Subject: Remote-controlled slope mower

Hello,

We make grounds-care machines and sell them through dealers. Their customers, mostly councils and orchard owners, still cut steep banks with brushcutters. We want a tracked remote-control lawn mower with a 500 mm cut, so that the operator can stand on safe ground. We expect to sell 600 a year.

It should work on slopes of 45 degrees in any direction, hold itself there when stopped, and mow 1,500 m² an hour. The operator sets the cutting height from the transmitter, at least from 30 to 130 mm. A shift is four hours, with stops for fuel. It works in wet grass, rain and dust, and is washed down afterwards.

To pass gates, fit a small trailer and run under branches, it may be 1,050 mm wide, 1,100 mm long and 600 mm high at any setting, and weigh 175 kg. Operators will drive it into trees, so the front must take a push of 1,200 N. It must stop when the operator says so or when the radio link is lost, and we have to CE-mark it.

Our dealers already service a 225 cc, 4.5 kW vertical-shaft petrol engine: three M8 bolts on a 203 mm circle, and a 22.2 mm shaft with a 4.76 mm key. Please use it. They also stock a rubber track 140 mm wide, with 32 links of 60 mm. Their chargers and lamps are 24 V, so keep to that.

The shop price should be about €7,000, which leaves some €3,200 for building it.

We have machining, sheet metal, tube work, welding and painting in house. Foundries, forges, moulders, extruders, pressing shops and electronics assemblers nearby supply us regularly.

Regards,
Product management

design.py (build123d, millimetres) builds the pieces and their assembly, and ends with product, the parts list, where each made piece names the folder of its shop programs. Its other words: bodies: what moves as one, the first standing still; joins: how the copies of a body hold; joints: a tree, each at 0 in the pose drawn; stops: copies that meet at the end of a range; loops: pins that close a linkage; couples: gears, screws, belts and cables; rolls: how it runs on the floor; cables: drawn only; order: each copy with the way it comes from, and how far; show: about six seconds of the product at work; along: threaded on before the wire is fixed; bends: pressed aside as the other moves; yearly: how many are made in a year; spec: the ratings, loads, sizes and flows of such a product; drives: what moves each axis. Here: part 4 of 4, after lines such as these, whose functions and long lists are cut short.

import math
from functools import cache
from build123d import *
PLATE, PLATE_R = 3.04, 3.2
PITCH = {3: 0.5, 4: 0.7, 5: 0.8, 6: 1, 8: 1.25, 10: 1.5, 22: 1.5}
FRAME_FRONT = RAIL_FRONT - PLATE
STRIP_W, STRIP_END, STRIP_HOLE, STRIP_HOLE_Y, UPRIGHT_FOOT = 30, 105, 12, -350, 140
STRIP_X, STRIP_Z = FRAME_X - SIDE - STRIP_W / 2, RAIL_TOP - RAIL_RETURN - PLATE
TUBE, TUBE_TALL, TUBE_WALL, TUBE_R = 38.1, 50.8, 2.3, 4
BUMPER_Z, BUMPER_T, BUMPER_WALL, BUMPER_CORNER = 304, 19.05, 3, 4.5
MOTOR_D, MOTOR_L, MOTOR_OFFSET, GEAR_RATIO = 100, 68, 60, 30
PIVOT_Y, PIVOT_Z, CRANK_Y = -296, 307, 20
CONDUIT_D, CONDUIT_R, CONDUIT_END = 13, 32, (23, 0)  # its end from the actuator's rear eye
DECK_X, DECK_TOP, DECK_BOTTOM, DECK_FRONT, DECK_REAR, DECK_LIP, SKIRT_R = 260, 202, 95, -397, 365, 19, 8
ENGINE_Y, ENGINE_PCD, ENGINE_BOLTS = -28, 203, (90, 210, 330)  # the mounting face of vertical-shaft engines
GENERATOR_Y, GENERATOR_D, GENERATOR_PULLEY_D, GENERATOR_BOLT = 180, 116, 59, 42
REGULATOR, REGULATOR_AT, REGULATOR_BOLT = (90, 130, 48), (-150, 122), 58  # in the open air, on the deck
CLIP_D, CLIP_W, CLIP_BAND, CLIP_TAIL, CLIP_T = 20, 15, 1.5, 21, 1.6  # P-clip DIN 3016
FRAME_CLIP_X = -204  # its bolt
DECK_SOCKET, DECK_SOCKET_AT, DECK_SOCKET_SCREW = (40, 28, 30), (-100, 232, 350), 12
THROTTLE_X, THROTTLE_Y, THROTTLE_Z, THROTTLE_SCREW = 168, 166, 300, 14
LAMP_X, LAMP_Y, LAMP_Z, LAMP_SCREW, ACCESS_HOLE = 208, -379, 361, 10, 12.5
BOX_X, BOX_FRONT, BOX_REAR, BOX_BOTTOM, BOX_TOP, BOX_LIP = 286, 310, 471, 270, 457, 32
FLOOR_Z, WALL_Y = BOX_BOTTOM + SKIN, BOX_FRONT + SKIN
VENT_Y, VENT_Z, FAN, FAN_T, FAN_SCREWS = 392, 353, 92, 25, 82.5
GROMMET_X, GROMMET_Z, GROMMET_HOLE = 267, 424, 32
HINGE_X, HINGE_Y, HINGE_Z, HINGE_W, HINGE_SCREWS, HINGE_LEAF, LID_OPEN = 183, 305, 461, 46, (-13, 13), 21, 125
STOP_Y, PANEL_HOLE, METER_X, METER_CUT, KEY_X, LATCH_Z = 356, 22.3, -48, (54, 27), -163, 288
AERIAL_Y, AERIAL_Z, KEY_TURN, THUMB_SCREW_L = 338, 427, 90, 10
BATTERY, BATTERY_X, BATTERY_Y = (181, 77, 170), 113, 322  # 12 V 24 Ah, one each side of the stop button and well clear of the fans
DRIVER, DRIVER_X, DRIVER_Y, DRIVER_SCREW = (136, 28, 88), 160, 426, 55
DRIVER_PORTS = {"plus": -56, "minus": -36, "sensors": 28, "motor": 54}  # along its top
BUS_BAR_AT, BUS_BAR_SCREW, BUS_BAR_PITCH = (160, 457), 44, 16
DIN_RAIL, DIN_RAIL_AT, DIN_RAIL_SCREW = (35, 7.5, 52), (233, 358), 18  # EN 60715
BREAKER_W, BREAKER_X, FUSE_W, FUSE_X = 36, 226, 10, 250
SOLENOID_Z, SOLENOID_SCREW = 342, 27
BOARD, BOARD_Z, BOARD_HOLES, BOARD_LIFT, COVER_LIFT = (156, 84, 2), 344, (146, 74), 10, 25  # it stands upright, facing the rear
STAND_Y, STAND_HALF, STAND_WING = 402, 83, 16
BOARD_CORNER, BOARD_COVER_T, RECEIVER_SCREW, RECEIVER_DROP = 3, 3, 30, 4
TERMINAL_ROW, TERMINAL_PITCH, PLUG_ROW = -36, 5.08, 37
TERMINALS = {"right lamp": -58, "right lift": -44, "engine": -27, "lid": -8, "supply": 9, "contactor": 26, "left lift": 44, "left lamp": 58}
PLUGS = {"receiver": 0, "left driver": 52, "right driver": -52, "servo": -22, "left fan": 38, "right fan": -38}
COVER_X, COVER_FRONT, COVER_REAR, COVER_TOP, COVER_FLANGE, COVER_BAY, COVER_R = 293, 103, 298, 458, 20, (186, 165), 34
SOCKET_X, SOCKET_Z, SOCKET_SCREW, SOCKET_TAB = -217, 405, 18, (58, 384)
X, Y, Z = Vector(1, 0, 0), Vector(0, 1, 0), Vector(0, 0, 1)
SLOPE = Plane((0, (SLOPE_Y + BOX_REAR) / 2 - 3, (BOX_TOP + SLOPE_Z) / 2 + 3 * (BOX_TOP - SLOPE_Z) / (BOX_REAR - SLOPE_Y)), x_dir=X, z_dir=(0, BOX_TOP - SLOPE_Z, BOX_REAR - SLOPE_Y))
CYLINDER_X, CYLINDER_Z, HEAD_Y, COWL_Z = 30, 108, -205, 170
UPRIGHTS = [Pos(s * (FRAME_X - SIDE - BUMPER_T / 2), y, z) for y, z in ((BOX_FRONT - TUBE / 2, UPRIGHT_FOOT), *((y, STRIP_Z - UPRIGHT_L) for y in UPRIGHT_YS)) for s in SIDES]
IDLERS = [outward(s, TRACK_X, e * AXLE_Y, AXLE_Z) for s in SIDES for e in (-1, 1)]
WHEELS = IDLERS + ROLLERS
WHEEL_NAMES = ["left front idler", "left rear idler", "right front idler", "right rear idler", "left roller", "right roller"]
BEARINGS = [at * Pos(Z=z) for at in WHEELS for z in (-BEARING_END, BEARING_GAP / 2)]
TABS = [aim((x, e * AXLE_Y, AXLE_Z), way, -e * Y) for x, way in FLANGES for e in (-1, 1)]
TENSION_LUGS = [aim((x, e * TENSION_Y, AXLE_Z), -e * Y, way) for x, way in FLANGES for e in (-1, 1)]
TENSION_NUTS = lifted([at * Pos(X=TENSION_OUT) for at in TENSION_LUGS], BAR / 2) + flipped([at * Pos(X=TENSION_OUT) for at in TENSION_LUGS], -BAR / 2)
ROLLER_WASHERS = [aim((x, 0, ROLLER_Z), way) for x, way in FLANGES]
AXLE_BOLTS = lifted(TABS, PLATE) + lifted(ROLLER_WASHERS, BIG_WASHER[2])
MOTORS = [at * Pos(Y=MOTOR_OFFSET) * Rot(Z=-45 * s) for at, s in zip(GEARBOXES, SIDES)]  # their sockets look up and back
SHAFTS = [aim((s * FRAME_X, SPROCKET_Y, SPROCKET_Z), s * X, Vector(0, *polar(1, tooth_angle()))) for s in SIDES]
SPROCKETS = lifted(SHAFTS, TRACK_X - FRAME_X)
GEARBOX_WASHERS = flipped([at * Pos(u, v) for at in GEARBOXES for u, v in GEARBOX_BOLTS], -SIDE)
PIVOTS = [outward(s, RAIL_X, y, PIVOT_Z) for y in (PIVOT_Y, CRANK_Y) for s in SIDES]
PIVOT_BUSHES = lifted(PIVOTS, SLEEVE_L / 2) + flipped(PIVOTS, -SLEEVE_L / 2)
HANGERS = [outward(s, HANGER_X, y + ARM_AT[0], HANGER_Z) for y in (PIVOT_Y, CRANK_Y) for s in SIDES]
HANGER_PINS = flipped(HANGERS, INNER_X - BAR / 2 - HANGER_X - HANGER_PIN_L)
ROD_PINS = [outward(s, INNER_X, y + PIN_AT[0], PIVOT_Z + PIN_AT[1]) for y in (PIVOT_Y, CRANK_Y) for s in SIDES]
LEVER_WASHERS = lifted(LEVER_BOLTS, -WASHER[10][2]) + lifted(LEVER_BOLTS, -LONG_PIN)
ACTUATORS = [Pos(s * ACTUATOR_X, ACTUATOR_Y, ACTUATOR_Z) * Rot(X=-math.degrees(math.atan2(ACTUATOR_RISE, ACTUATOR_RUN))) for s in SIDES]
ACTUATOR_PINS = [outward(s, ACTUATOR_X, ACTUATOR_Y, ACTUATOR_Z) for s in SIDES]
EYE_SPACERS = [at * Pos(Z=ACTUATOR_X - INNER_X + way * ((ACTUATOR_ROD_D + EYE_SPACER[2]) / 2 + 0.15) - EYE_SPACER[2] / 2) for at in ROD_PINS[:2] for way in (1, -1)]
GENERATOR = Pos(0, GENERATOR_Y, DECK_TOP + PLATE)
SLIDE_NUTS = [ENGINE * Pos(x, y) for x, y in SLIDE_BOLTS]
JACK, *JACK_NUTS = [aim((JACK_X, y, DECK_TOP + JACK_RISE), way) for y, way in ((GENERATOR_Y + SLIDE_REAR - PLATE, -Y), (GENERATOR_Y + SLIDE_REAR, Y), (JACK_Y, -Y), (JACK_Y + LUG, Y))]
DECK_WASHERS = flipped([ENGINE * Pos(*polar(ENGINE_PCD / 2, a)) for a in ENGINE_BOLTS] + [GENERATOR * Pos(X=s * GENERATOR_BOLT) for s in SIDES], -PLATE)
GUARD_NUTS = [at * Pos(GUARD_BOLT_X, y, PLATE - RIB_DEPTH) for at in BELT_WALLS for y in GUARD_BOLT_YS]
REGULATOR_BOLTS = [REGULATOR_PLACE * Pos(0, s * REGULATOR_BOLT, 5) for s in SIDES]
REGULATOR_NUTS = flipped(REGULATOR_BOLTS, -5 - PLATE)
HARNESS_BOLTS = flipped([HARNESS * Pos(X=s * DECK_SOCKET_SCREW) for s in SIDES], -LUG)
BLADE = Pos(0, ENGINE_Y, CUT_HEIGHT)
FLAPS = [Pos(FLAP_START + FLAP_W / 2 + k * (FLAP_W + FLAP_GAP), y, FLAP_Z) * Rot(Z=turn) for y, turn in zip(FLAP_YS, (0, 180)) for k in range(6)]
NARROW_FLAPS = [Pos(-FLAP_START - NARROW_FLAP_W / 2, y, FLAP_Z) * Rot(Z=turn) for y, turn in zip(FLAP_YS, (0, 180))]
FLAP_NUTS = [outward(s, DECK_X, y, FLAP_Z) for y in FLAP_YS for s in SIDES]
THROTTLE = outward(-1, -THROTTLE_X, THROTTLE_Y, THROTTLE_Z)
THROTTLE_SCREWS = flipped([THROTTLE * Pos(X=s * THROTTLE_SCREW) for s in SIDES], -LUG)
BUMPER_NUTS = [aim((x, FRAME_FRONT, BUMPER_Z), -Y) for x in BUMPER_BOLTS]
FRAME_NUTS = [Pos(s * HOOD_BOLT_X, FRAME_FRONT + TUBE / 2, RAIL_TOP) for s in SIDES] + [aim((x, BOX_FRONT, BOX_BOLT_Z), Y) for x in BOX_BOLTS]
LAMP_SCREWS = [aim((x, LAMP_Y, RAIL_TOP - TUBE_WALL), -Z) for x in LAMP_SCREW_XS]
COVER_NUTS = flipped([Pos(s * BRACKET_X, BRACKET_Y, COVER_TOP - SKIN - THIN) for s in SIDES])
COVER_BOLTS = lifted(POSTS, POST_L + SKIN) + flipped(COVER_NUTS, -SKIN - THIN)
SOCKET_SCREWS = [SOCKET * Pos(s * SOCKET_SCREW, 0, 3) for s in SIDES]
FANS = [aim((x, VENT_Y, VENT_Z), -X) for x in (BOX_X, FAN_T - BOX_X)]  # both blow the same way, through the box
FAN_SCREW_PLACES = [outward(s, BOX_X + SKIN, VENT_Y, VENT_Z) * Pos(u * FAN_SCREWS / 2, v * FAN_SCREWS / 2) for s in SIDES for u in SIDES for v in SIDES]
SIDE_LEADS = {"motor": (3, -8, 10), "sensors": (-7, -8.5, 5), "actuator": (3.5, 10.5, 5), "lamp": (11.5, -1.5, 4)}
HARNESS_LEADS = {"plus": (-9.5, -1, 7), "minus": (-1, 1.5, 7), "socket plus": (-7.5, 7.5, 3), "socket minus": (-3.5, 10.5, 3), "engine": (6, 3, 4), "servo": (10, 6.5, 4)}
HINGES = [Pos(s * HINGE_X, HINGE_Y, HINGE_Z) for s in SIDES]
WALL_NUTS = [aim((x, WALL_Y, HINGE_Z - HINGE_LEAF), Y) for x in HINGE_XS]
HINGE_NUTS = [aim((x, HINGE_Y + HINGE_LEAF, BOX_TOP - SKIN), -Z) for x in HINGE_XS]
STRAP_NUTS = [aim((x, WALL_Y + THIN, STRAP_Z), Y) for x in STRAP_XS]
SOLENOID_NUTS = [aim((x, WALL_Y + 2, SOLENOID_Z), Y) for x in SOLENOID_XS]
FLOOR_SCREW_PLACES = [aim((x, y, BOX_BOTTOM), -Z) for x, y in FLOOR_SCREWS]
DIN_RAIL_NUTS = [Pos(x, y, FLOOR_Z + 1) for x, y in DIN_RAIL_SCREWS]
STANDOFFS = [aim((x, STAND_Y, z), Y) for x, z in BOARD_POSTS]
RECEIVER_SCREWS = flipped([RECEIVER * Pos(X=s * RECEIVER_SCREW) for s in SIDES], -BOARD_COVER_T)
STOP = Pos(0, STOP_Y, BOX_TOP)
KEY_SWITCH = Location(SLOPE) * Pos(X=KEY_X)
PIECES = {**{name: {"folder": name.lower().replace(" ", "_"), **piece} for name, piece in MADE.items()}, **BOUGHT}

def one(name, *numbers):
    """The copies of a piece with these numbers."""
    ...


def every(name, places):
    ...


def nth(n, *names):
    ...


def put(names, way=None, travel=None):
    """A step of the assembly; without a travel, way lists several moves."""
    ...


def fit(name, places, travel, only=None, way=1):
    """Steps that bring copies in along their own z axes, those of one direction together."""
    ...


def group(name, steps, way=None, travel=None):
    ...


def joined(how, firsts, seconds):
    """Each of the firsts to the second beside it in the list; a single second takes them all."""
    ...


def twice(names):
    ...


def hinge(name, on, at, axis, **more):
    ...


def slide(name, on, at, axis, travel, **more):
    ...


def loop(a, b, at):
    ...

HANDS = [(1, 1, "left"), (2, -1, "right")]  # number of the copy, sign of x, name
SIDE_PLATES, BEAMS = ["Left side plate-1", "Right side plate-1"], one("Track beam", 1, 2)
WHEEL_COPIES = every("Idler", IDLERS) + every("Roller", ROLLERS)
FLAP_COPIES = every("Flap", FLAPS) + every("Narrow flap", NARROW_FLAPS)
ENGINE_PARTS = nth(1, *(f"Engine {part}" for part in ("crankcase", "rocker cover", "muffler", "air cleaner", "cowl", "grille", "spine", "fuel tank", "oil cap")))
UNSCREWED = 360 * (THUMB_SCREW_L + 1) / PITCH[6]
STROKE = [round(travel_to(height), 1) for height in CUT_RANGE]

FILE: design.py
BODIES = {
    "frame": SIDE_PLATES,
    **{name: [copy, *one("Wheel bearing outer ring", 2 * n - 1, 2 * n), f"Circlip-{n}"] for n, (name, copy) in enumerate(zip(WHEEL_NAMES, WHEEL_COPIES), 1)},
    **{f"{hand} sprocket": nth(n, "Sprocket", "Gearbox output", "Sprocket key", "End plate", "Sprocket bolt") for n, _, hand in HANDS},
    **{f"{hand} rotor": nth(n, "Motor rotor") for n, _, hand in HANDS},
    "levers": ["Cross bar-1", *every("Eye spacer", EYE_SPACERS), *every("Lever washer", LEVER_WASHERS),
               *(copy for n in (1, 2) for copy in nth(n, "Outer lever", "Inner lever", "Lever pin", "Pivot nut", "Hanger pin", "Hanger nut", "Lever bolt", "Clevis nut"))],
    **{f"{hand} crank": nth(n, "Rear crank", "Crank pin") + nth(n + 2, "Pivot nut", "Hanger pin", "Hanger nut") for n, _, hand in HANDS},
    **{f"{hand} tie rod": nth(n, "Tie rod", "Clevis", "Clevis lock nut", "Clevis bolt") + nth(n + 2, "Clevis", "Clevis lock nut", "Clevis nut")
       + one("Clevis washer", 2 * n - 1, 2 * n, 2 * n + 3, 2 * n + 4) for n, _, hand in HANDS},
    **{f"{hand} actuator": nth(n, "Actuator drive", "Actuator conduit", "Actuator tube") for n, _, hand in HANDS},
    **{f"{hand} lift": nth(n, "Actuator rod") for n, _, hand in HANDS},
    "deck": [*nth(1, "Deck", "Throttle bracket", "Throttle body", "Generator stator", "Generator slide", "Jack lug", "Jack bolt", "Belt", "Belt guard"), *every("Jack nut", JACK_NUTS),
             *nth(1, "Cable post", "Deck socket", "Deck plug", "Regulator"), *ENGINE_PARTS, *every("Deck washer", DECK_WASHERS), *every("Deck bolt", DECK_WASHERS),
             *(copy for n in (1, 2) for copy in nth(n, "Deck rib", "Side rib", "Belt wall", "Flap rod", "Throttle bolt", "Deck socket bolt", "Regulator nut", "Regulator bolt")),
             *(copy for n in (1, 2, 3, 4) for copy in nth(n, "Hanger lug", "Hanger bush", "Flap rod nut", "Guard nut", "Guard bolt", "Slide rivet nut", "Slide washer", "Slide bolt"))],
    "blade": nth(1, "Blade", "Engine crankshaft", "Crankshaft key", "Blade hub", "Hub plug", "Blade washer", "Blade bolt") + one("Drive pin", 1, 2),
    "generator": one("Generator rotor"),
    "throttle": one("Throttle lever"),
    **{f"flap {n}": [copy] for n, copy in enumerate(FLAP_COPIES, 1)},
    "lid": [*nth(1, "Lid", "Stop switch", "Key switch", "Voltmeter"), *(copy for n in (1, 2) for copy in nth(n, "Lid cheek", "Hinge leaf", "Panel nut")), *every("Hinge nut", HINGE_NUTS)],
    "lid screw": one("Thumb screw"),
    "stop button": one("Stop button"),
    "key": one("Switch key"),
    **{f"{hand} fan": nth(n, "Fan rotor") for n, _, hand in HANDS},
}

JOINS = [
    # MIG seams, but for the spot-welded cover brackets and the TIG-welded corners of box, lid and hoods
    *(join for member in nth(1, "Front member", "Rear member") for join in joined("weld", SIDE_PLATES, [member])),
    *(join for name in ("Rail cap", "Rail strip", "Track beam") for join in joined("weld", one(name, 1, 2), SIDE_PLATES)),
    *joined("weld", every("Upright", UPRIGHTS), SIDE_PLATES * 3), *joined("weld", every("Upright", UPRIGHTS), one("Rear member") * 2 + one("Rail strip", 1, 2) * 2),
    *(join for name in ("Beam cheek", "Arch pad") for join in joined("weld", one(name, 1, 2), BEAMS)),
    *joined("weld", one("Gusset", 1, 2, 3, 4), twice(SIDE_PLATES)), *joined("weld", one("Gusset", 1, 2, 3, 4), twice(BEAMS)),
    *joined("weld", every("Tension lug", TENSION_LUGS), twice(nth(1, "Track beam", "Beam cheek") + nth(2, "Track beam", "Beam cheek"))),
    *joined("weld", one("Actuator lug", 1, 2, 3, 4), twice(SIDE_PLATES)), *joined("weld", every("Pivot sleeve", PIVOTS), SIDE_PLATES * 2),
    *joined("weld", every("Tension rod", TABS), every("Tension tab", TABS)),  # the rods are bought bare, and plated with their tabs
    *(join for name in ("Arch band", "Arch foot") for join in joined("weld", one(name, 1, 2), one("Arch", 1, 2))),
    *joined("weld", one("Arch band", 1, 2), one("Arch foot", 1, 2)),
    *joined("weld", one("Outer lever", 1, 2) + one("Inner lever", 1, 2), one("Cross bar")),
    *joined("weld", every("Hanger lug", HANGERS) + nth(1, "Throttle bracket", "Cable post", "Jack lug"), one("Deck")),
    *(join for name in ("Deck rib", "Belt wall", "Side rib") for join in joined("weld", one(name, 1, 2), one("Deck"))),
    *joined("weld", one("Belt wall", 1, 2) * 3, twice(one("Deck rib", 1, 2)) + one("Side rib", 1, 2)),
    *joined("weld", one("Hood face", 1, 2), one("Hood strip")), *joined("weld", one("Lid cheek", 1, 2), one("Lid")),
    *joined("weld", nth(1, "Left end wall", "Right end wall") + one("Cover bracket", 1, 2) + one("Battery fence", 1, 2) + one("Board stand"), one("Box tray")),
    *joined("press", every("Pivot bush", PIVOT_BUSHES), every("Pivot sleeve", PIVOTS) * 2),
    *joined("press", every("Hanger bush", HANGERS), every("Hanger lug", HANGERS)),
    *joined("press", every("Wheel bearing outer ring", BEARINGS), twice(WHEEL_COPIES)),
    *joined("press", one("Drive pin", 1, 2) + one("Hub plug"), one("Blade hub")),
    # Clinch nuts and standoffs are pressed in until the sheet flows into their grooves, which aren't drawn
    *joined("press", every("Guard nut", GUARD_NUTS), twice(one("Belt wall", 1, 2))), *joined("press", one("Regulator nut", 1, 2), one("Deck")),
    *joined("press", every("Standoff", STANDOFFS), one("Board stand")), *joined("press", every("Cover nut", COVER_NUTS), one("Cover bracket", 1, 2)),
    *joined("press", every("Wall nut", WALL_NUTS) + one("Latch nut"), one("Box tray")), *joined("press", every("Strap nut", STRAP_NUTS), twice(one("Battery strap", 1, 2))),
    *joined("crimp", every("Bumper rivet nut", BUMPER_NUTS) + one("Frame rivet nut", 1, 2), one("Front member")), *joined("crimp", one("Frame rivet nut", 3, 4, 5, 6) + one("Clip rivet nut"), one("Rear member")),
    *joined("crimp", every("Slide rivet nut", SLIDE_NUTS), one("Deck")),
    *joined("snap", every("Circlip", WHEELS), WHEEL_COPIES), *joined("snap", nth(1, "Grommet", "Harness grommet"), one("Box tray")), *joined("snap", one("Voltmeter"), one("Lid")),
    *joined("snap", one("Rail grommet", 1, 2), one("Rail strip", 1, 2)), *joined("snap", nth(1, "Breaker", "Fuse holder"), one("DIN rail")),
    *joined("glue", one("Foam pad", 1, 2) + one("Lid seal"), one("Box tray")),
    *joined("glue", one("Lamp lens", 1, 2), one("Lamp housing", 1, 2)),  # bonded with silicone, as sold
    # Bolts and machine screws in tapped metal are set in medium threadlocker, which isn't listed as a join
    # The lock nuts of the flap rods are run up only until the play is gone
]

JOINTS = [
    *(hinge(f"{hand} sprocket", "frame", SPROCKETS[n - 1].position, X) for n, _, hand in HANDS),
    *(hinge(f"{hand} rotor", "frame", MOTORS[n - 1].position, X) for n, _, hand in HANDS),
    *(hinge(name, "frame", at.position, X) for name, at in zip(WHEEL_NAMES, WHEELS)),
    *(hinge(f"{hand} actuator", "frame", ACTUATORS[n - 1].position, X) for n, _, hand in HANDS),
    *(slide(f"{hand} lift", f"{hand} actuator", ACTUATORS[n - 1].position, -ACTUATORS[n - 1].y_axis.direction, STROKE) for n, _, hand in HANDS),
    hinge("levers", "frame", PIVOTS[0].position, X),
    *(hinge(f"{hand} crank", "frame", PIVOTS[n + 1].position, X) for n, _, hand in HANDS),
    *(hinge(f"{hand} tie rod", "levers", ROD_PINS[n - 1].position, X) for n, _, hand in HANDS),
    hinge("deck", "levers", HANGERS[0].position, X),
    hinge("blade", "deck", BLADE.position, -Z),
    hinge("generator", "deck", GENERATOR.position, -Z),
    hinge("throttle", "deck", THROTTLE.position, X, range=[-28, 28], holds_by=["Throttle body-1", "Throttle lever-1"]),  # it sets the choke; the servo sets the speed
    *(hinge(f"flap {n}", "deck", at.position, X, slack=True) for n, at in enumerate(FLAPS + NARROW_FLAPS, 1)),
    hinge("lid", "frame", HINGES[0].position, X, range=[0, LID_OPEN], after={"lid screw": UNSCREWED}, holds_by=["Hinge base-1", "Hinge leaf-1"]),
    {**hinge("lid screw", "frame", (0, BOX_REAR, LATCH_Z), Y, range=[0, UNSCREWED], comes_out=True), "type": "screw", "pitch": PITCH[6]},
    slide("stop button", "lid", STOP.position, -Z, [0, 4], holds_by=["Stop switch-1", "Stop button-1"]),
    hinge("key", "lid", KEY_SWITCH.position, SLOPE.z_dir, range=[0, KEY_TURN], holds_by=["Key switch-1", "Switch key-1"]),
    *(hinge(f"{hand} fan", "frame", FANS[n - 1].position, X) for n, _, hand in HANDS),
]

LOOPS = [closed for n, _, hand in HANDS for closed in (
    loop(f"{hand} lift", "levers", ROD_PINS[n - 1]), loop(f"{hand} tie rod", f"{hand} crank", ROD_PINS[n + 1]), loop(f"{hand} crank", "deck", HANGERS[n + 1]))]

COUPLES = [
    *({"follows": f"{hand} rotor", "drive": f"{hand} sprocket", "ratio": GEAR_RATIO, "between": nth(n, "Motor rotor", "Gearbox output"), "unit": True} for n, _, hand in HANDS),
    *({"follows": name, "drive": f"{hand} sprocket", "between": [copy, f"Sprocket-{n}"], "belt": f"Track-{n}"}
      for n, _, hand in HANDS for name, copy in zip(WHEEL_NAMES, WHEEL_COPIES) if name.startswith(hand)),
    {"follows": "generator", "drive": "blade", "between": ["Generator rotor-1", "Blade hub-1"], "belt": "Belt-1"},
]

# Track drives: 2.39 N m x 30 x 0.9 = 64 N m; 3000 rpm / 30 x 11 teeth x 60 mm = 4 km/h.
# Downhill the motors charge the batteries; above 29.5 V the controller slows the descent, and at 31 V it stops on the brakes.
# Blade: 4.5 kW at 3200 rpm are 13 N m, of which the generator takes up to 5.5.
# The actuators' "brake" is their self-locking lead screw
DRIVES = [
    *({"joint": f"{hand} sprocket", "by": nth(n, "Motor stator", "Motor rotor"), "rated": 64, "peak": 130, "speed": 600, "brake": True} for n, _, hand in HANDS),
    *({"joint": f"{hand} lift", "by": nth(n, "Actuator tube", "Actuator rod"), "rated": 1500, "peak": 1800, "speed": 8, "brake": True} for n, _, hand in HANDS),
    {"joint": "blade", "by": ["Engine crankcase-1", "Engine crankshaft-1"], "rated": 13, "peak": 14, "speed": 19200, "brake": True},
    *({"joint": f"{hand} fan", "by": nth(n, "Fan frame", "Fan rotor"), "rated": 0.004, "peak": 0.008, "speed": 15000} for n, _, hand in HANDS),
]


def frame_side(n, s):
    out, a, b = s * X, 2 * n - 1, 2 * n
    return [
        *group(f"beam {n}", [put(nth(n, "Track beam")), put(nth(n, "Beam cheek"), -Z, 40), put(nth(n, "Arch pad"), Z, 20),
                             put(one("Tension lug", 4 * n - 3, 4 * n - 2), out, 40), put(one("Tension lug", 4 * n - 1, 4 * n), -out, 40)]),
        put([SIDE_PLATES[n - 1]], -out, 60), put(one("Gusset", a, b), Z + out, 60), put(one("Pivot sleeve", n, n + 2), out, 50),
        put(one("Actuator lug", a, b), Z, 50), put(nth(n, "Rail strip"), -Z, 40), put(nth(n, "Rail cap"), -Y, 20), put(one("Upright", n, n + 2, n + 4), -out, 30),
    ]


def wheel_set(n):
    out, a, b = WHEELS[n - 1].z_axis.direction, 2 * n - 1, 2 * n
    bearing = lambda k: put(nth(k, "Wheel bearing outer ring", "Wheel bearing inner ring"), out, 50)
    return group(f"wheel {n}", [put([WHEEL_COPIES[n - 1]]), bearing(a), put(nth(n, "Bearing spacer"), out, 40), bearing(b), put(nth(n, "Circlip"), out, 20),
                                put(nth(n, "Axle"), -out, 70), put(nth(n, "Axle spacer"), out, 25)], -Z, 140)


def track_drive(n, s):
    out, four = s * X, range(4 * n - 3, 4 * n + 1)
    return [
        put(nth(n, "Gearbox housing", "Gearbox output", "Motor stator", "Motor rotor", "Motor brake"), out, 200),
        *fit("Gearbox washer", GEARBOX_WASHERS, 20, four), *fit("Gearbox bolt", GEARBOX_WASHERS, 25, four),
        put(nth(n, "Sprocket key"), SHAFTS[n - 1].x_axis.direction, 12), put(nth(n, "Sprocket"), out, 100), put(nth(n, "End plate"), out, 45), put(nth(n, "Sprocket bolt"), out, 70),
        *group(f"arch {n}", [put(nth(n, "Arch")), put(nth(n, "Arch band"), -out, 50), put(nth(n, "Arch foot"), -Z, 20)], out, 60),
    ]


def deck_steps():
    slide = [put(one("Generator slide")), put(one("Jack bolt"), -Y, 70), *(put(one("Jack nut", n), Y, 65) for n in (1, 2, 3)),
             put(nth(1, "Generator stator", "Generator rotor"), Z, 60),
             *fit("Deck washer", DECK_WASHERS, 20, (4, 5)), *fit("Deck bolt", DECK_WASHERS, 30, (4, 5))]
    return [
        put(one("Deck")), put(one("Side rib", 1, 2), -Z, 110), put(one("Deck rib", 1, 2), -Z, 110),
        *(step for n in (1, 2) for step in group(f"belt wall {n}", [put(nth(n, "Belt wall")), put(one("Guard nut", 2 * n - 1, 2 * n), Z, 50)], -Z, 110)),
        put(every("Hanger lug", HANGERS) + nth(1, "Throttle bracket", "Cable post", "Jack lug"), Z, 30), *fit("Hanger bush", HANGERS, 15),
        *fit("Regulator nut", REGULATOR_NUTS, 10), *fit("Slide rivet nut", SLIDE_NUTS, 20),
        *group("generator set", slide, Z, 60), put(ENGINE_PARTS + one("Engine crankshaft"), Z, 100),
        *fit("Deck washer", DECK_WASHERS, 20, (1, 2, 3)), *fit("Deck bolt", DECK_WASHERS, 30, (1, 2, 3)),
        put(one("Regulator"), -X, 70), *fit("Regulator bolt", REGULATOR_BOLTS, 15), put(nth(1, "Deck socket", "Deck plug"), -X, 20), *fit("Deck socket bolt", HARNESS_BOLTS, 15),
        put(nth(1, "Throttle body", "Throttle lever"), Z, 80), *fit("Throttle bolt", THROTTLE_SCREWS, 15),
        put(one("Crankshaft key"), X, 15), *group("hub", [put(one("Blade hub")), put(one("Hub plug") + one("Drive pin", 1, 2), -Z, 20)], -Z, 100),
        {"put": one("Belt"), "in_place": "wound"},  # an endless belt, slipped on with the generator slid in
        *fit("Slide washer", SLIDE_NUTS, 15), *fit("Slide bolt", SLIDE_NUTS, 25),
        put(one("Belt guard"), -Z, 80), put(every("Guard bolt", GUARD_NUTS), -Z, 20),
        put(one("Blade"), -Z, 30), put(one("Blade washer"), -Z, 20), put(one("Blade bolt"), -Z, 60),
        put(every("Flap", FLAPS)[::2] + every("Narrow flap", NARROW_FLAPS), -Z, 110), put(every("Flap", FLAPS)[1::2], -Z, 110),
        put(one("Flap rod", 1, 2), X, 560), *fit("Flap rod nut", FLAP_NUTS, 15),
    ]


def linkage_side(n, s):
    out = s * X
    return [
        *group(f"tie rod {n}", [put(nth(n, "Tie rod")), put(nth(n, "Clevis lock nut"), -Y, 35), put(nth(n + 2, "Clevis lock nut"), Y, 35),
                                put(nth(n, "Clevis"), -Y, 30), put(nth(n + 2, "Clevis"), Y, 30)], [25 * Z, 33 * Y, -25 * out, 150 * Z]),
        put(one("Clevis washer", 2 * n - 1, 2 * n), -Y, 40), put(one("Clevis washer", 2 * n + 3, 2 * n + 4), Z, 40),
        put(nth(n, "Clevis bolt"), out, 40), put(nth(n + 2, "Clevis nut"), -out, 20),
        put(one("Eye spacer", 2 * n - 1, 2 * n), -Y, 40), *group(f"lever bolt {n}", [put(nth(n, "Lever bolt")), put(nth(n, "Lever washer"), out, 85)], -out, 90),
        put(nth(n + 2, "Lever washer"), out, 20), put(nth(n, "Clevis nut"), out, 20),
    ]


BOX_STEPS = [
    put(one("Box tray")), put(one("Left end wall"), X, 20), put(one("Right end wall"), -X, 20), put(one("Cover bracket", 1, 2), -Y, 20), put(one("Battery fence", 1, 2), Z, 20),
    *group("stand", [put(one("Board stand")), put(every("Standoff", STANDOFFS), -Y, 15)], Z, 20),
    *fit("Cover nut", COVER_NUTS, 10), *fit("Wall nut", WALL_NUTS, 10), put(one("Latch nut"), -Y, 10), put(nth(1, "Grommet", "Harness grommet"), -Y, 10),
]
ELECTRIC_STEPS = [
    put(one("Aerial"), -X, 20), put(one("Aerial nut"), X, 15), *(put(nth(n, "Fan frame", "Fan rotor"), -s * X, 30) for n, s, _ in HANDS), *fit("Fan screw", FAN_SCREW_PLACES, 18),
    put(one("Solenoid"), Y, 30), put(every("Solenoid screw", SOLENOID_NUTS), -Y, 15), *fit("Solenoid nut", SOLENOID_NUTS, 12),
    put(one("Foam pad", 1, 2), Y, 20), put(one("DIN rail"), Z, 40), put(every("DIN rail screw", DIN_RAIL_NUTS), -Z, 12), *fit("DIN rail nut", DIN_RAIL_NUTS, 12),
]
LID_STEPS = [
    put(one("Lid")), put(one("Lid cheek", 1), X, 20), put(one("Lid cheek", 2), -X, 20), put(one("Hinge base", 1, 2) + one("Hinge leaf", 1, 2), Z, 50), *fit("Hinge nut", HINGE_NUTS, 12),
    put(nth(1, "Stop switch", "Stop button"), Z, 50), put(nth(1, "Key switch", "Switch key"), SLOPE.z_dir, 35), put(one("Voltmeter"), SLOPE.z_dir, 25),
    put(one("Panel nut", 1), -Z, 45), put(one("Panel nut", 2), -SLOPE.z_dir, 30),
]

ORDER = [
    {"group": "left side", "steps": frame_side(1, 1)}, {"group": "right side", "steps": frame_side(2, -1)},
    put(["@left side"]), put(nth(1, "Front member", "Rear member"), -X, 30), put(["@right side"], -X, 60),
    *fit("Bumper rivet nut", BUMPER_NUTS, 25), *fit("Frame rivet nut", FRAME_NUTS, 25), put(one("Clip rivet nut"), -Y, 20),
    *fit("Pivot bush", PIVOT_BUSHES, 20), put(one("Rail grommet", 1, 2), -Z, 10),
    *(step for n in range(1, len(WHEELS) + 1) for step in wheel_set(n)),
    *(step for n, at in enumerate(TABS, 1) for step in (
        {"group": f"tensioner {n}", "steps": [put(nth(n, "Tension tab")), put(nth(n, "Tension rod"), at.x_axis.direction, 15), put(nth(n + len(TABS), "Tension nut"), at.x_axis.direction, 70)]},
        put([f"@tensioner {n}"], -at.x_axis.direction, 70))),

    *fit("Tension nut", TENSION_NUTS, 55, range(1, len(TABS) + 1)), *fit("Roller washer", ROLLER_WASHERS, 15), *fit("Axle bolt", AXLE_BOLTS, 30),
    *(step for n, s, _ in HANDS for step in track_drive(n, s)),
    *(put(one(name, 1, 3, 4, 6), Z, 30) for name in ("Arch washer", "Arch bolt")),
    *(put(nth(n, name), [18 * Z, 60 * s * X]) for name in ("Arch washer", "Arch bolt") for n, s in ((2, 1), (5, -1))),  # through the arches' windows
    put(one("Post", 1, 2), Z, 20), put(one("Post bolt", 1, 2), -Z, 50),
    put(one("Rear crank", 1, 2), -Z, 150),
    *(put(nth(n, "Actuator drive", "Actuator conduit", "Actuator tube", "Actuator rod"), Z, 130) for n in (1, 2)), *fit("Actuator bolt", ACTUATOR_PINS, 40, way=-1), *fit("Actuator nut", ACTUATOR_PINS, 20),
    *group("lever set", [put(one("Cross bar")), *(put(nth(n, name), s * X, 80) for name in ("Inner lever", "Outer lever") for n, s, _ in HANDS)], Z, 200),
    *fit("Lever pin", PIVOTS[:2], 75), *fit("Crank pin", PIVOTS[2:], 70), *fit("Pivot nut", PIVOTS, 20, way=-1),
    *group("mowing deck", deck_steps(), -Z, 400), *fit("Hanger pin", HANGER_PINS, 40), *fit("Hanger nut", HANGERS, 18),
    *(step for n, s, _ in HANDS for step in linkage_side(n, s)),
    {"put": one("Track", 1, 2), "in_place": "wound"},  # endless tracks, levered on with the idlers slid in
    *group("box", BOX_STEPS, Y, 80), *fit("Frame washer", FRAME_NUTS, 15, (3, 4, 5, 6)), *fit("Frame bolt", FRAME_NUTS, 20, (3, 4, 5, 6)), *ELECTRIC_STEPS,
    put(one("Battery", 1, 2), Z, 200),
    *(step for n in (1, 2) for step in group(f"strap {n}", [put(nth(n, "Battery strap")), put(one("Strap nut", 2 * n - 1, 2 * n), Y, 10)], Z, 70)), put(every("Strap screw", STRAP_NUTS), -Y, 12),
    put(one("Motor driver", 1, 2) + one("Bus bar"), Z, 190), *fit("Floor screw", FLOOR_SCREW_PLACES, 12), put(one("Fuse holder"), Z, 190), put(one("Breaker"), Z, 190),
    put(one("Relay board"), [10 * Y, 160 * Z]), put(every("Board pillar", STANDOFFS), Y, 12),
    *group("receiver", [put(one("Board cover")), put(one("Receiver"), Y, 15), *fit("Receiver screw", RECEIVER_SCREWS, 12)], Y, 15), put(every("Board cover screw", STANDOFFS), Y, 12),
    put(one("Lid seal"), Z, 15),
    *group("lid set", LID_STEPS, Z, 200), put(every("Hinge screw", WALL_NUTS), -Y, 12), put(one("Thumb screw"), Y, 15),
    put(one("Cable clip"), [-6 * Y, 200 * Z]), put(one("Clip bolt"), -Y, 20),
    *group("cover", [put(one("Top cover")), put(one("Charging socket"), -Y, 30), *fit("Socket screw", SOCKET_SCREWS, 15), *fit("Socket nut", SOCKET_SCREWS, 12, way=-1)], [-6 * Y, 100 * Z]),
    *fit("Cover washer", COVER_BOLTS, 10), *fit("Cover bolt", COVER_BOLTS, 15),
    *(put(nth(n, "Lamp housing", "Lamp lens"), Z, 60) for n in (1, 2)), put(every("Lamp screw", LAMP_SCREWS), -Z, 55),
    *group("hoods", [put(one("Hood strip")), put(one("Hood face", 1, 2), -Y, 15)], Z, 100), *fit("Frame washer", FRAME_NUTS, 15, (1, 2)), *fit("Frame bolt", FRAME_NUTS, 20, (1, 2)),
    put(one("Bumper"), -Y, 120), *fit("Crush tube", BUMPER_NUTS, 25), *fit("Bumper washer", BUMPER_NUTS, 15), *fit("Bumper bolt", BUMPER_NUTS, 40),
]

# Wiring
RED, DARK = "red rubber", "black rubber"


def cable(d, finish, *runs):
    """Each run is a body and the corners of the cable's way on it; between two runs it hangs in a free loop."""
    through = []
    for body, *corners in runs:
        corners = [Vector(corner) for corner in corners]
        ways = [(b - a).normalized() for a, b in zip(corners, corners[1:])]
        points = [(corners[0], ways[0])]
        for corner, before, after in zip(corners[1:], ways, ways[1:]):
            leg = 3.2 * d * math.tan(math.radians(before.get_angle(after) / 2))
            points += [(corner - before * leg, before), (corner + after * leg, after)]
        through += [[body, [round(v, 1) for v in at], [round(v, 3) for v in way]] for at, way in points + [(corners[-1], ways[-1])]]
    return {"d": d, "finish": finish, "through": through}


def lead(d, finish, *corners):
    return cable(d, finish, ("frame", *corners))


def side(s, *corners):
    return [(s * x, y, z) for x, y, z in corners]


def plumb(x, y, *heights):
    return [(x, y, z) for z in heights]


def through_grommet(s, name, *ys):
    out, up, _ = (SIDE_LEADS | HARNESS_LEADS)[name]
    return [(s * (GROMMET_X + out), y, GROMMET_Z + up) for y in ys]


def from_board(name, y, pin=0):
    """Out of a plug on the board, toward the rear."""
    x, row = (TERMINALS[name], TERMINAL_ROW) if name in TERMINALS else (PLUGS[name], PLUG_ROW)
    return [(x + pin * TERMINAL_PITCH / 2, out, BOARD_Z - row) for out in (STAND_Y + BOARD_LIFT + 7, y)]


def on_panel(x, depth):
    return tuple(SLOPE.from_local_coords((x, 0, -depth)))


def at_breaker(load, minus, z):
    """Up from a terminal: the battery's are at the front and the load's at the rear, plus inside and minus outside."""
    return plumb(BREAKER_X + (minus - 0.5) * BREAKER_W / 2, DIN_RAIL_AT[1] + (62 * load - 31), FLOOR_Z + 42, z)


def at_fuse(end, z):
    return plumb(FUSE_X, DIN_RAIL_AT[1] + 24 * end, FLOOR_Z + 38, z)


def at_bus_bar(clamp, z):
    return plumb(BUS_BAR_AT[0] + (clamp - 3) * BUS_BAR_PITCH, BUS_BAR_AT[1], z, FLOOR_Z + 6)


def at_battery(s, end, lug=4):
    return (s * (BATTERY_X + 76 * end), BATTERY_Y + 14, FLOOR_Z + BATTERY[2] - 8 + lug)


def at_contactor(stud, lug):
    """Its input is the left stud."""
    return (11 * stud, WALL_Y + 20, SOLENOID_Z + 37 + lug)


def at_driver(s, port, rise):
    return (s * (DRIVER_X + DRIVER_PORTS[port]), DRIVER_Y, FLOOR_Z + DRIVER[2] + rise)


def at_motor(s, inset, r):
    return tuple((MOTORS[s < 0] * Pos(0, r, -inset)).position)


def at_regulator(u, rise):
    return (REGULATOR_AT[0] + u, REGULATOR_AT[1] + 40, DECK_TOP + REGULATOR[2] + rise)


HARNESS_PLACES = {"plus": (4, -3.5), "minus": (-4, -3.5), "engine": (-3, 5), "servo": (3, 5)}  # in the clip
CLIP_RING = (FRAME_CLIP_X - CLIP_TAIL, BOX_FRONT - TUBE - CLIP_D / 2 - CLIP_BAND)
PLUG_FOOT, SOCKET_TOP = DECK_SOCKET_AT[2] - 1.5 * DECK_SOCKET[2], DECK_SOCKET_AT[2] + DECK_SOCKET[2] / 2


def at_connector(name, *heights):
    u, v = HARNESS_PLACES[name]
    return plumb(DECK_SOCKET_AT[0] - DECK_SOCKET[1] / 2 - 1.5 * u, DECK_SOCKET_AT[1] + 1.5 * v, *heights)


def to_deck(name, finish, *corners):
    """Out of the box, down through the clip, and in a hanging loop with slack for the lift to the deck's plug."""
    u, v = HARNESS_PLACES[name]
    return cable(HARNESS_LEADS[name][2], finish, ("frame", *corners, *plumb(CLIP_RING[0] + u, CLIP_RING[1] + v, 325, 268)), ("deck", *at_connector(name, PLUG_FOOT - 2, PLUG_FOOT)))


def on_deck(d, finish, *corners):
    return cable(d, finish, ("deck", *corners))


def side_cables(s, hand):
    conduit = [tuple((ACTUATORS[s < 0] * Pos(0, CONDUIT_END[0], z)).position) for z in (-4, 0)]
    in_rail = [(STRIP_X, y, z) for y, z in ((STRIP_END + 10, 290), (PIVOT_Y - 16, 290), (STRIP_HOLE_Y, 309), (STRIP_HOLE_Y, 258))]
    return [
        lead(10, DARK, at_driver(s, "motor", 3), at_driver(s, "motor", 29), *side(s, (232, 405, 401)), *through_grommet(s, "motor", 319, 304), at_motor(s, 24, 69), at_motor(s, 24, 56)),
        lead(5, DARK, at_driver(s, "sensors", 3), at_driver(s, "sensors", 28), *side(s, (206, 412, 409), (235, 379, 424)), *through_grommet(s, "sensors", 323, 296),
             at_motor(s, MOTOR_L + 8, 64), at_motor(s, MOTOR_L + 8, 54)),
        cable(5, DARK, ("frame", *from_board(f"{hand} lift", 455), *side(s, (185, 431, 412), (227, 398, 426)), *through_grommet(s, "actuator", 320, 299),
                        *side(s, (258, 130, 400), (284, 55, 334), (284, -24, 334))), (f"{hand} actuator", *conduit)),
        lead(4, DARK, *from_board(f"{hand} lamp", 450), *side(s, (209, 422, 408), (265, 362, 419)), *through_grommet(s, "lamp", 320, 296),
             *side(s, (279, 276, 353), (281, 257, 280), *in_rail, (LAMP_X, -340, 280), (LAMP_X, -335, LAMP_Z), (LAMP_X, LAMP_Y + 17, LAMP_Z))),
        lead(3, DARK, *from_board(f"{hand} fan", 446), *side(s, (203, 451, 316), (BOX_X - FAN_T, 424, 311))),
        lead(3, DARK, *from_board(f"{hand} driver", 431), *side(s, (63, 434, 310), (84, DRIVER_Y, FLOOR_Z + DRIVER[2] / 2), (DRIVER_X - DRIVER[0] / 2 - 1, DRIVER_Y, FLOOR_Z + DRIVER[2] / 2))),
    ]


def to_socket(name, finish, u, *corners):
    return lead(3, finish, *corners, *through_grommet(-1, name, 321, 307), (SOCKET_X + u, 150, SOCKET_Z), (SOCKET_X + u, COVER_FRONT + 22, SOCKET_Z))


STARTER_STUD = (-128, ENGINE_Y + 100, DECK_TOP + 92)

# Rails
#   battery  24 V, 100 A: two 12 V 24 Ah batteries in series, 16 mm2, to the two-pole breaker, which is the main switch too
#   main     24 V: from the breaker, plus to the contactor's input stud and minus to the bus bar, where each return has a clamp of its own
#   charge   28 V, 55 A: generator (3 x 6 mm2), regulator, and 10 mm2 through the deck's connector to the main rail
#   socket   28 V, 10 A: straight across the batteries through its own fuse, so that it charges with the breaker off
#   drive    24 V, 2 x 40 A and 2 x 80 A for seconds: from the contactor's output, 6 mm2 to each driver
#   control  24 V, 8 A: from the main rail through the board's 10 A fuse, key switch, voltmeter and stop button, and back to the board
#   logic    5 V, 2 A for receiver and throttle servo, and 3.3 V for controller and tilt sensor: the board's converters, which bear 60 V
# Consumers
#   track motors, 37 A each: their drivers, 3 x 4 mm2 of silicone lead in a sleeve; Hall sensors and brakes: the same drivers, 7 cores
#   actuators, 2.1 A each: relays K1 and K2; lamps, 0.8 A each: K3; contactor, 1 A to pull in and 0.12 A to hold: K6; fans, 0.13 A each: the control rail, on VH plugs that fit no 5 V header; each 2 cores
#   starter, 25 A: from the regulator's studs through the engine's own solenoid, whose coil K4 switches; ignition: one pole of K5;
#   flywheel brake's magnet, 3 A to pull in and 0.3 A to hold: K5's other pole; 3 cores to the engine, whose case and minus lead are the return
#   throttle servo: 3 cores; drivers' pulse inputs: 2 cores each; receiver: 9 cores to the board, and a coaxial lead to the aerial
# Stops
#   Stop button or key cuts the control rail: the contactor drops, drives and lift lose power, the brakes close, and K5 earths the ignition and lets the flywheel brake close.
#   Every channel passes through the controller, which drops K5 and K6 on the transmitter's stop, on lost pulses and past 55 degrees of tilt;
#   it closes them again only when the sticks are centred and the stop channel has been reset.
# A cable of several cores is drawn as one line to the middle of its terminals
CABLES = [
    lead(8, DARK, at_battery(1, -1), at_battery(-1, -1)),
    lead(8, RED, at_battery(1, 1), *at_breaker(0, 0, at_battery(1, 1)[2])[::-1]),
    lead(8, DARK, at_battery(-1, 1), (-201, 352, 451), (-202, 403, 450), (-144, 408, 422), (-43, 412, 391), (211, 413, 395), (234, 389, 389), (254, 334, 374), *at_breaker(0, 1, 340)[::-1]),
    lead(8, RED, *at_breaker(1, 0, 321), (212, 403, 395), (123, 412, 409), (17, 411, 413), at_contactor(1, 16)),
    lead(8, DARK, *at_breaker(1, 1, 338), (229, 431, 384), *at_bus_bar(5, 343)),
    lead(6, RED, at_contactor(-1, 4), (9, 387, 393), (37, 422, 409), at_driver(1, "plus", 12)),
    lead(6, RED, at_contactor(-1, 12), (-20, 409, 414), (-47, 417, 404), at_driver(-1, "plus", 12)),
    lead(6, DARK, at_driver(1, "minus", 7), *at_bus_bar(3, 359)),
    lead(6, DARK, at_driver(-1, "minus", 7), (-99, 448, 361), (-24, 457, 302), *at_bus_bar(1, 302)),
    lead(3, RED, *from_board("supply", 431, -1), (14, 437, 396), (14, 401, 403), (12, 354, 389), at_contactor(1, 2)),
    lead(3, DARK, *from_board("supply", 438, 1), *at_bus_bar(4, 360)),
    lead(4, DARK, *from_board("contactor", 436), (14, 437, 397), (5, 423, 406), (0, 360, SOLENOID_Z + 25), (0, WALL_Y + 40, SOLENOID_Z + 25)),
    cable(5, DARK, ("frame", *from_board("lid", 429), (-4, 447, 392), (10, 418, 429), (22, 388, 448), *plumb(50, 317, 451, 433)),
          ("lid", *plumb(-50, 317, 433, 451), (-31, 346, 449), (0, 377, 449), (0, STOP_Y + 9, 425))),
    cable(4, DARK, ("lid", (-9, STOP_Y, 425), (-11, 394, 419), on_panel(METER_X + 27, 12))),
    cable(4, DARK, ("lid", on_panel(METER_X - 27, 12), on_panel(KEY_X + 9, 20))),
    *side_cables(1, "left"), *side_cables(-1, "right"),
    lead(3, DARK, *from_board("receiver", 449), (PLUGS["receiver"], 449, BOARD_Z - RECEIVER_DROP - 14)),
    lead(2, DARK, (-40, 454, 350), (-181, 415, 402), (-222, 388, 413), (-280, AERIAL_Y + 5, AERIAL_Z)),
    lead(3, RED, at_battery(1, 1, 9), (202, 340, 438), *at_fuse(-1, 333)[::-1]),
    to_socket("socket plus", RED, 3, *at_fuse(1, 323), (223, 447, 373), (-153, 448, 378), (-223, 383, 410)),
    to_socket("socket minus", DARK, -3, at_battery(-1, 1, 9), (-249, 324, 436)),
    to_deck("plus", RED, at_contactor(1, 8), (-9, 393, 404), (-63, 434, 394), (-202, 409, 387), (-232, 381, 408),
            *through_grommet(-1, "plus", 351, 300), (-236, 271, 403)),
    to_deck("minus", DARK, *at_bus_bar(2, 309)[::-1], (-23, 463, 309), (-205, 450, 364), (-256, 390, 399), *through_grommet(-1, "minus", 334, 292), (-245, 268, 353)),
    to_deck("engine", DARK, *from_board("engine", 460), (-179, 442, 408), (-234, 399, 422), *through_grommet(-1, "engine", 335, 290), (-255, 274, 399)),
    to_deck("servo", DARK, *from_board("servo", 443), (-209, 453, 358), (-246, 412, 393), (-271, 353, 432), *through_grommet(-1, "servo", 315, 289), (-222, 267, 403)),
    on_deck(7, RED, *at_connector("plus", SOCKET_TOP, 401), at_regulator(-30, 121), at_regulator(-30, 12)),
    on_deck(7, DARK, *at_connector("minus", SOCKET_TOP, 401), at_regulator(-4, 124), at_regulator(-4, 12)),
    on_deck(6, RED, at_regulator(-30, 6), (-141, 104, 285), (-128, 84, STARTER_STUD[2]), STARTER_STUD),
    on_deck(6, DARK, at_regulator(-4, 6), (-78, 85, 261), (-48, ENGINE_Y + 83, DECK_TOP + 57)),
    on_deck(4, DARK, *at_connector("engine", SOCKET_TOP, 375), (-103, 228, 388), (-110, 184, 369), (-128, 71, 320), (-128, ENGINE_Y + 91, 320)),
    on_deck(4, DARK, *at_connector("servo", SOCKET_TOP, 396), (-79, 206, 379), (5, 134, 342), (38, 88, 332), (128, -57, 306), (135, -78, 303), (112, -78, 303)),
    on_deck(11, DARK, *plumb(0, GENERATOR_Y, DECK_TOP + PLATE + 103, 350), *plumb(REGULATOR_AT[0] + 28, REGULATOR_AT[1] + 39, 350, DECK_TOP + REGULATOR[2] + 4)),
    on_deck(5, DARK, *plumb(-33, ENGINE_Y - 214, DECK_TOP + 150, 376), (-55, -201, 367), (-56, -190, DECK_TOP + COWL_Z)),  # to the spark plug
    on_deck(5, DARK, (THROTTLE_X - 9, THROTTLE_Y - 22, THROTTLE_Z - 10), (152, 40, THROTTLE_Z - 10), (152, -130, 240), (86, -216, 240), (86, -216, 295)),  # Bowden cable to the choke
]

product = {
    "name": "Tracked radio-controlled mower, 500 mm cut",
    "yearly": 600,
    "pieces": PIECES,
    "bodies": BODIES,
    "joins": JOINS,
    "joints": JOINTS,
    "stops": [
        {"joint": "lid", "at": LID_OPEN, "between": ["Hinge leaf-1", "Hinge base-1"]},
        {"joint": "stop button", "at": 4, "between": ["Stop button-1", "Stop switch-1"]},
    ],
    "bends": [["Lid seal-1", "Lid-1"]],
    "loops": LOOPS,
    "couples": COUPLES,
    "drives": DRIVES,
    "cables": CABLES,
    "order": ORDER,
    "rolls": {"along": [0, -1, 0], "wheels": [list(wheel) for wheel in zip(WHEEL_NAMES, every("Idler", IDLERS))], "driven_by": "left rear idler"},
    "show": [
        {"move": {"left lift": STROKE[1], "right lift": STROKE[1], "blade": 1080}, "seconds": 1, "steady": True},
        {"move": {"left lift": STROKE[0], "right lift": STROKE[0], "blade": 2880}, "seconds": 1.5, "steady": True},
        {"move": {"left sprocket": 360, "right sprocket": 360, "blade": 5400, "left fan": 1800, "right fan": 1800}, "seconds": 2, "steady": True},
        {"move": {"left sprocket": 540, "right sprocket": 540, "left lift": 0, "right lift": 0, "blade": 7200}, "seconds": 1.5, "steady": True},
    ],
    "spec": {
        "grams": 140000, "size": [930, 900, None], "volts": 24,
        "loads": [  # pushing with all its grip, and the motors at their peak
            {"on": "Bumper-1", "newtons": 1200, "way": [0, 1, 0], "at": [0, round(FRAME_FRONT - BUMPER_T, 1), BUMPER_Z]},
            *({"joint": f"{hand} sprocket", "newton_metres": 130} for _, _, hand in HANDS),
        ],
    },
}
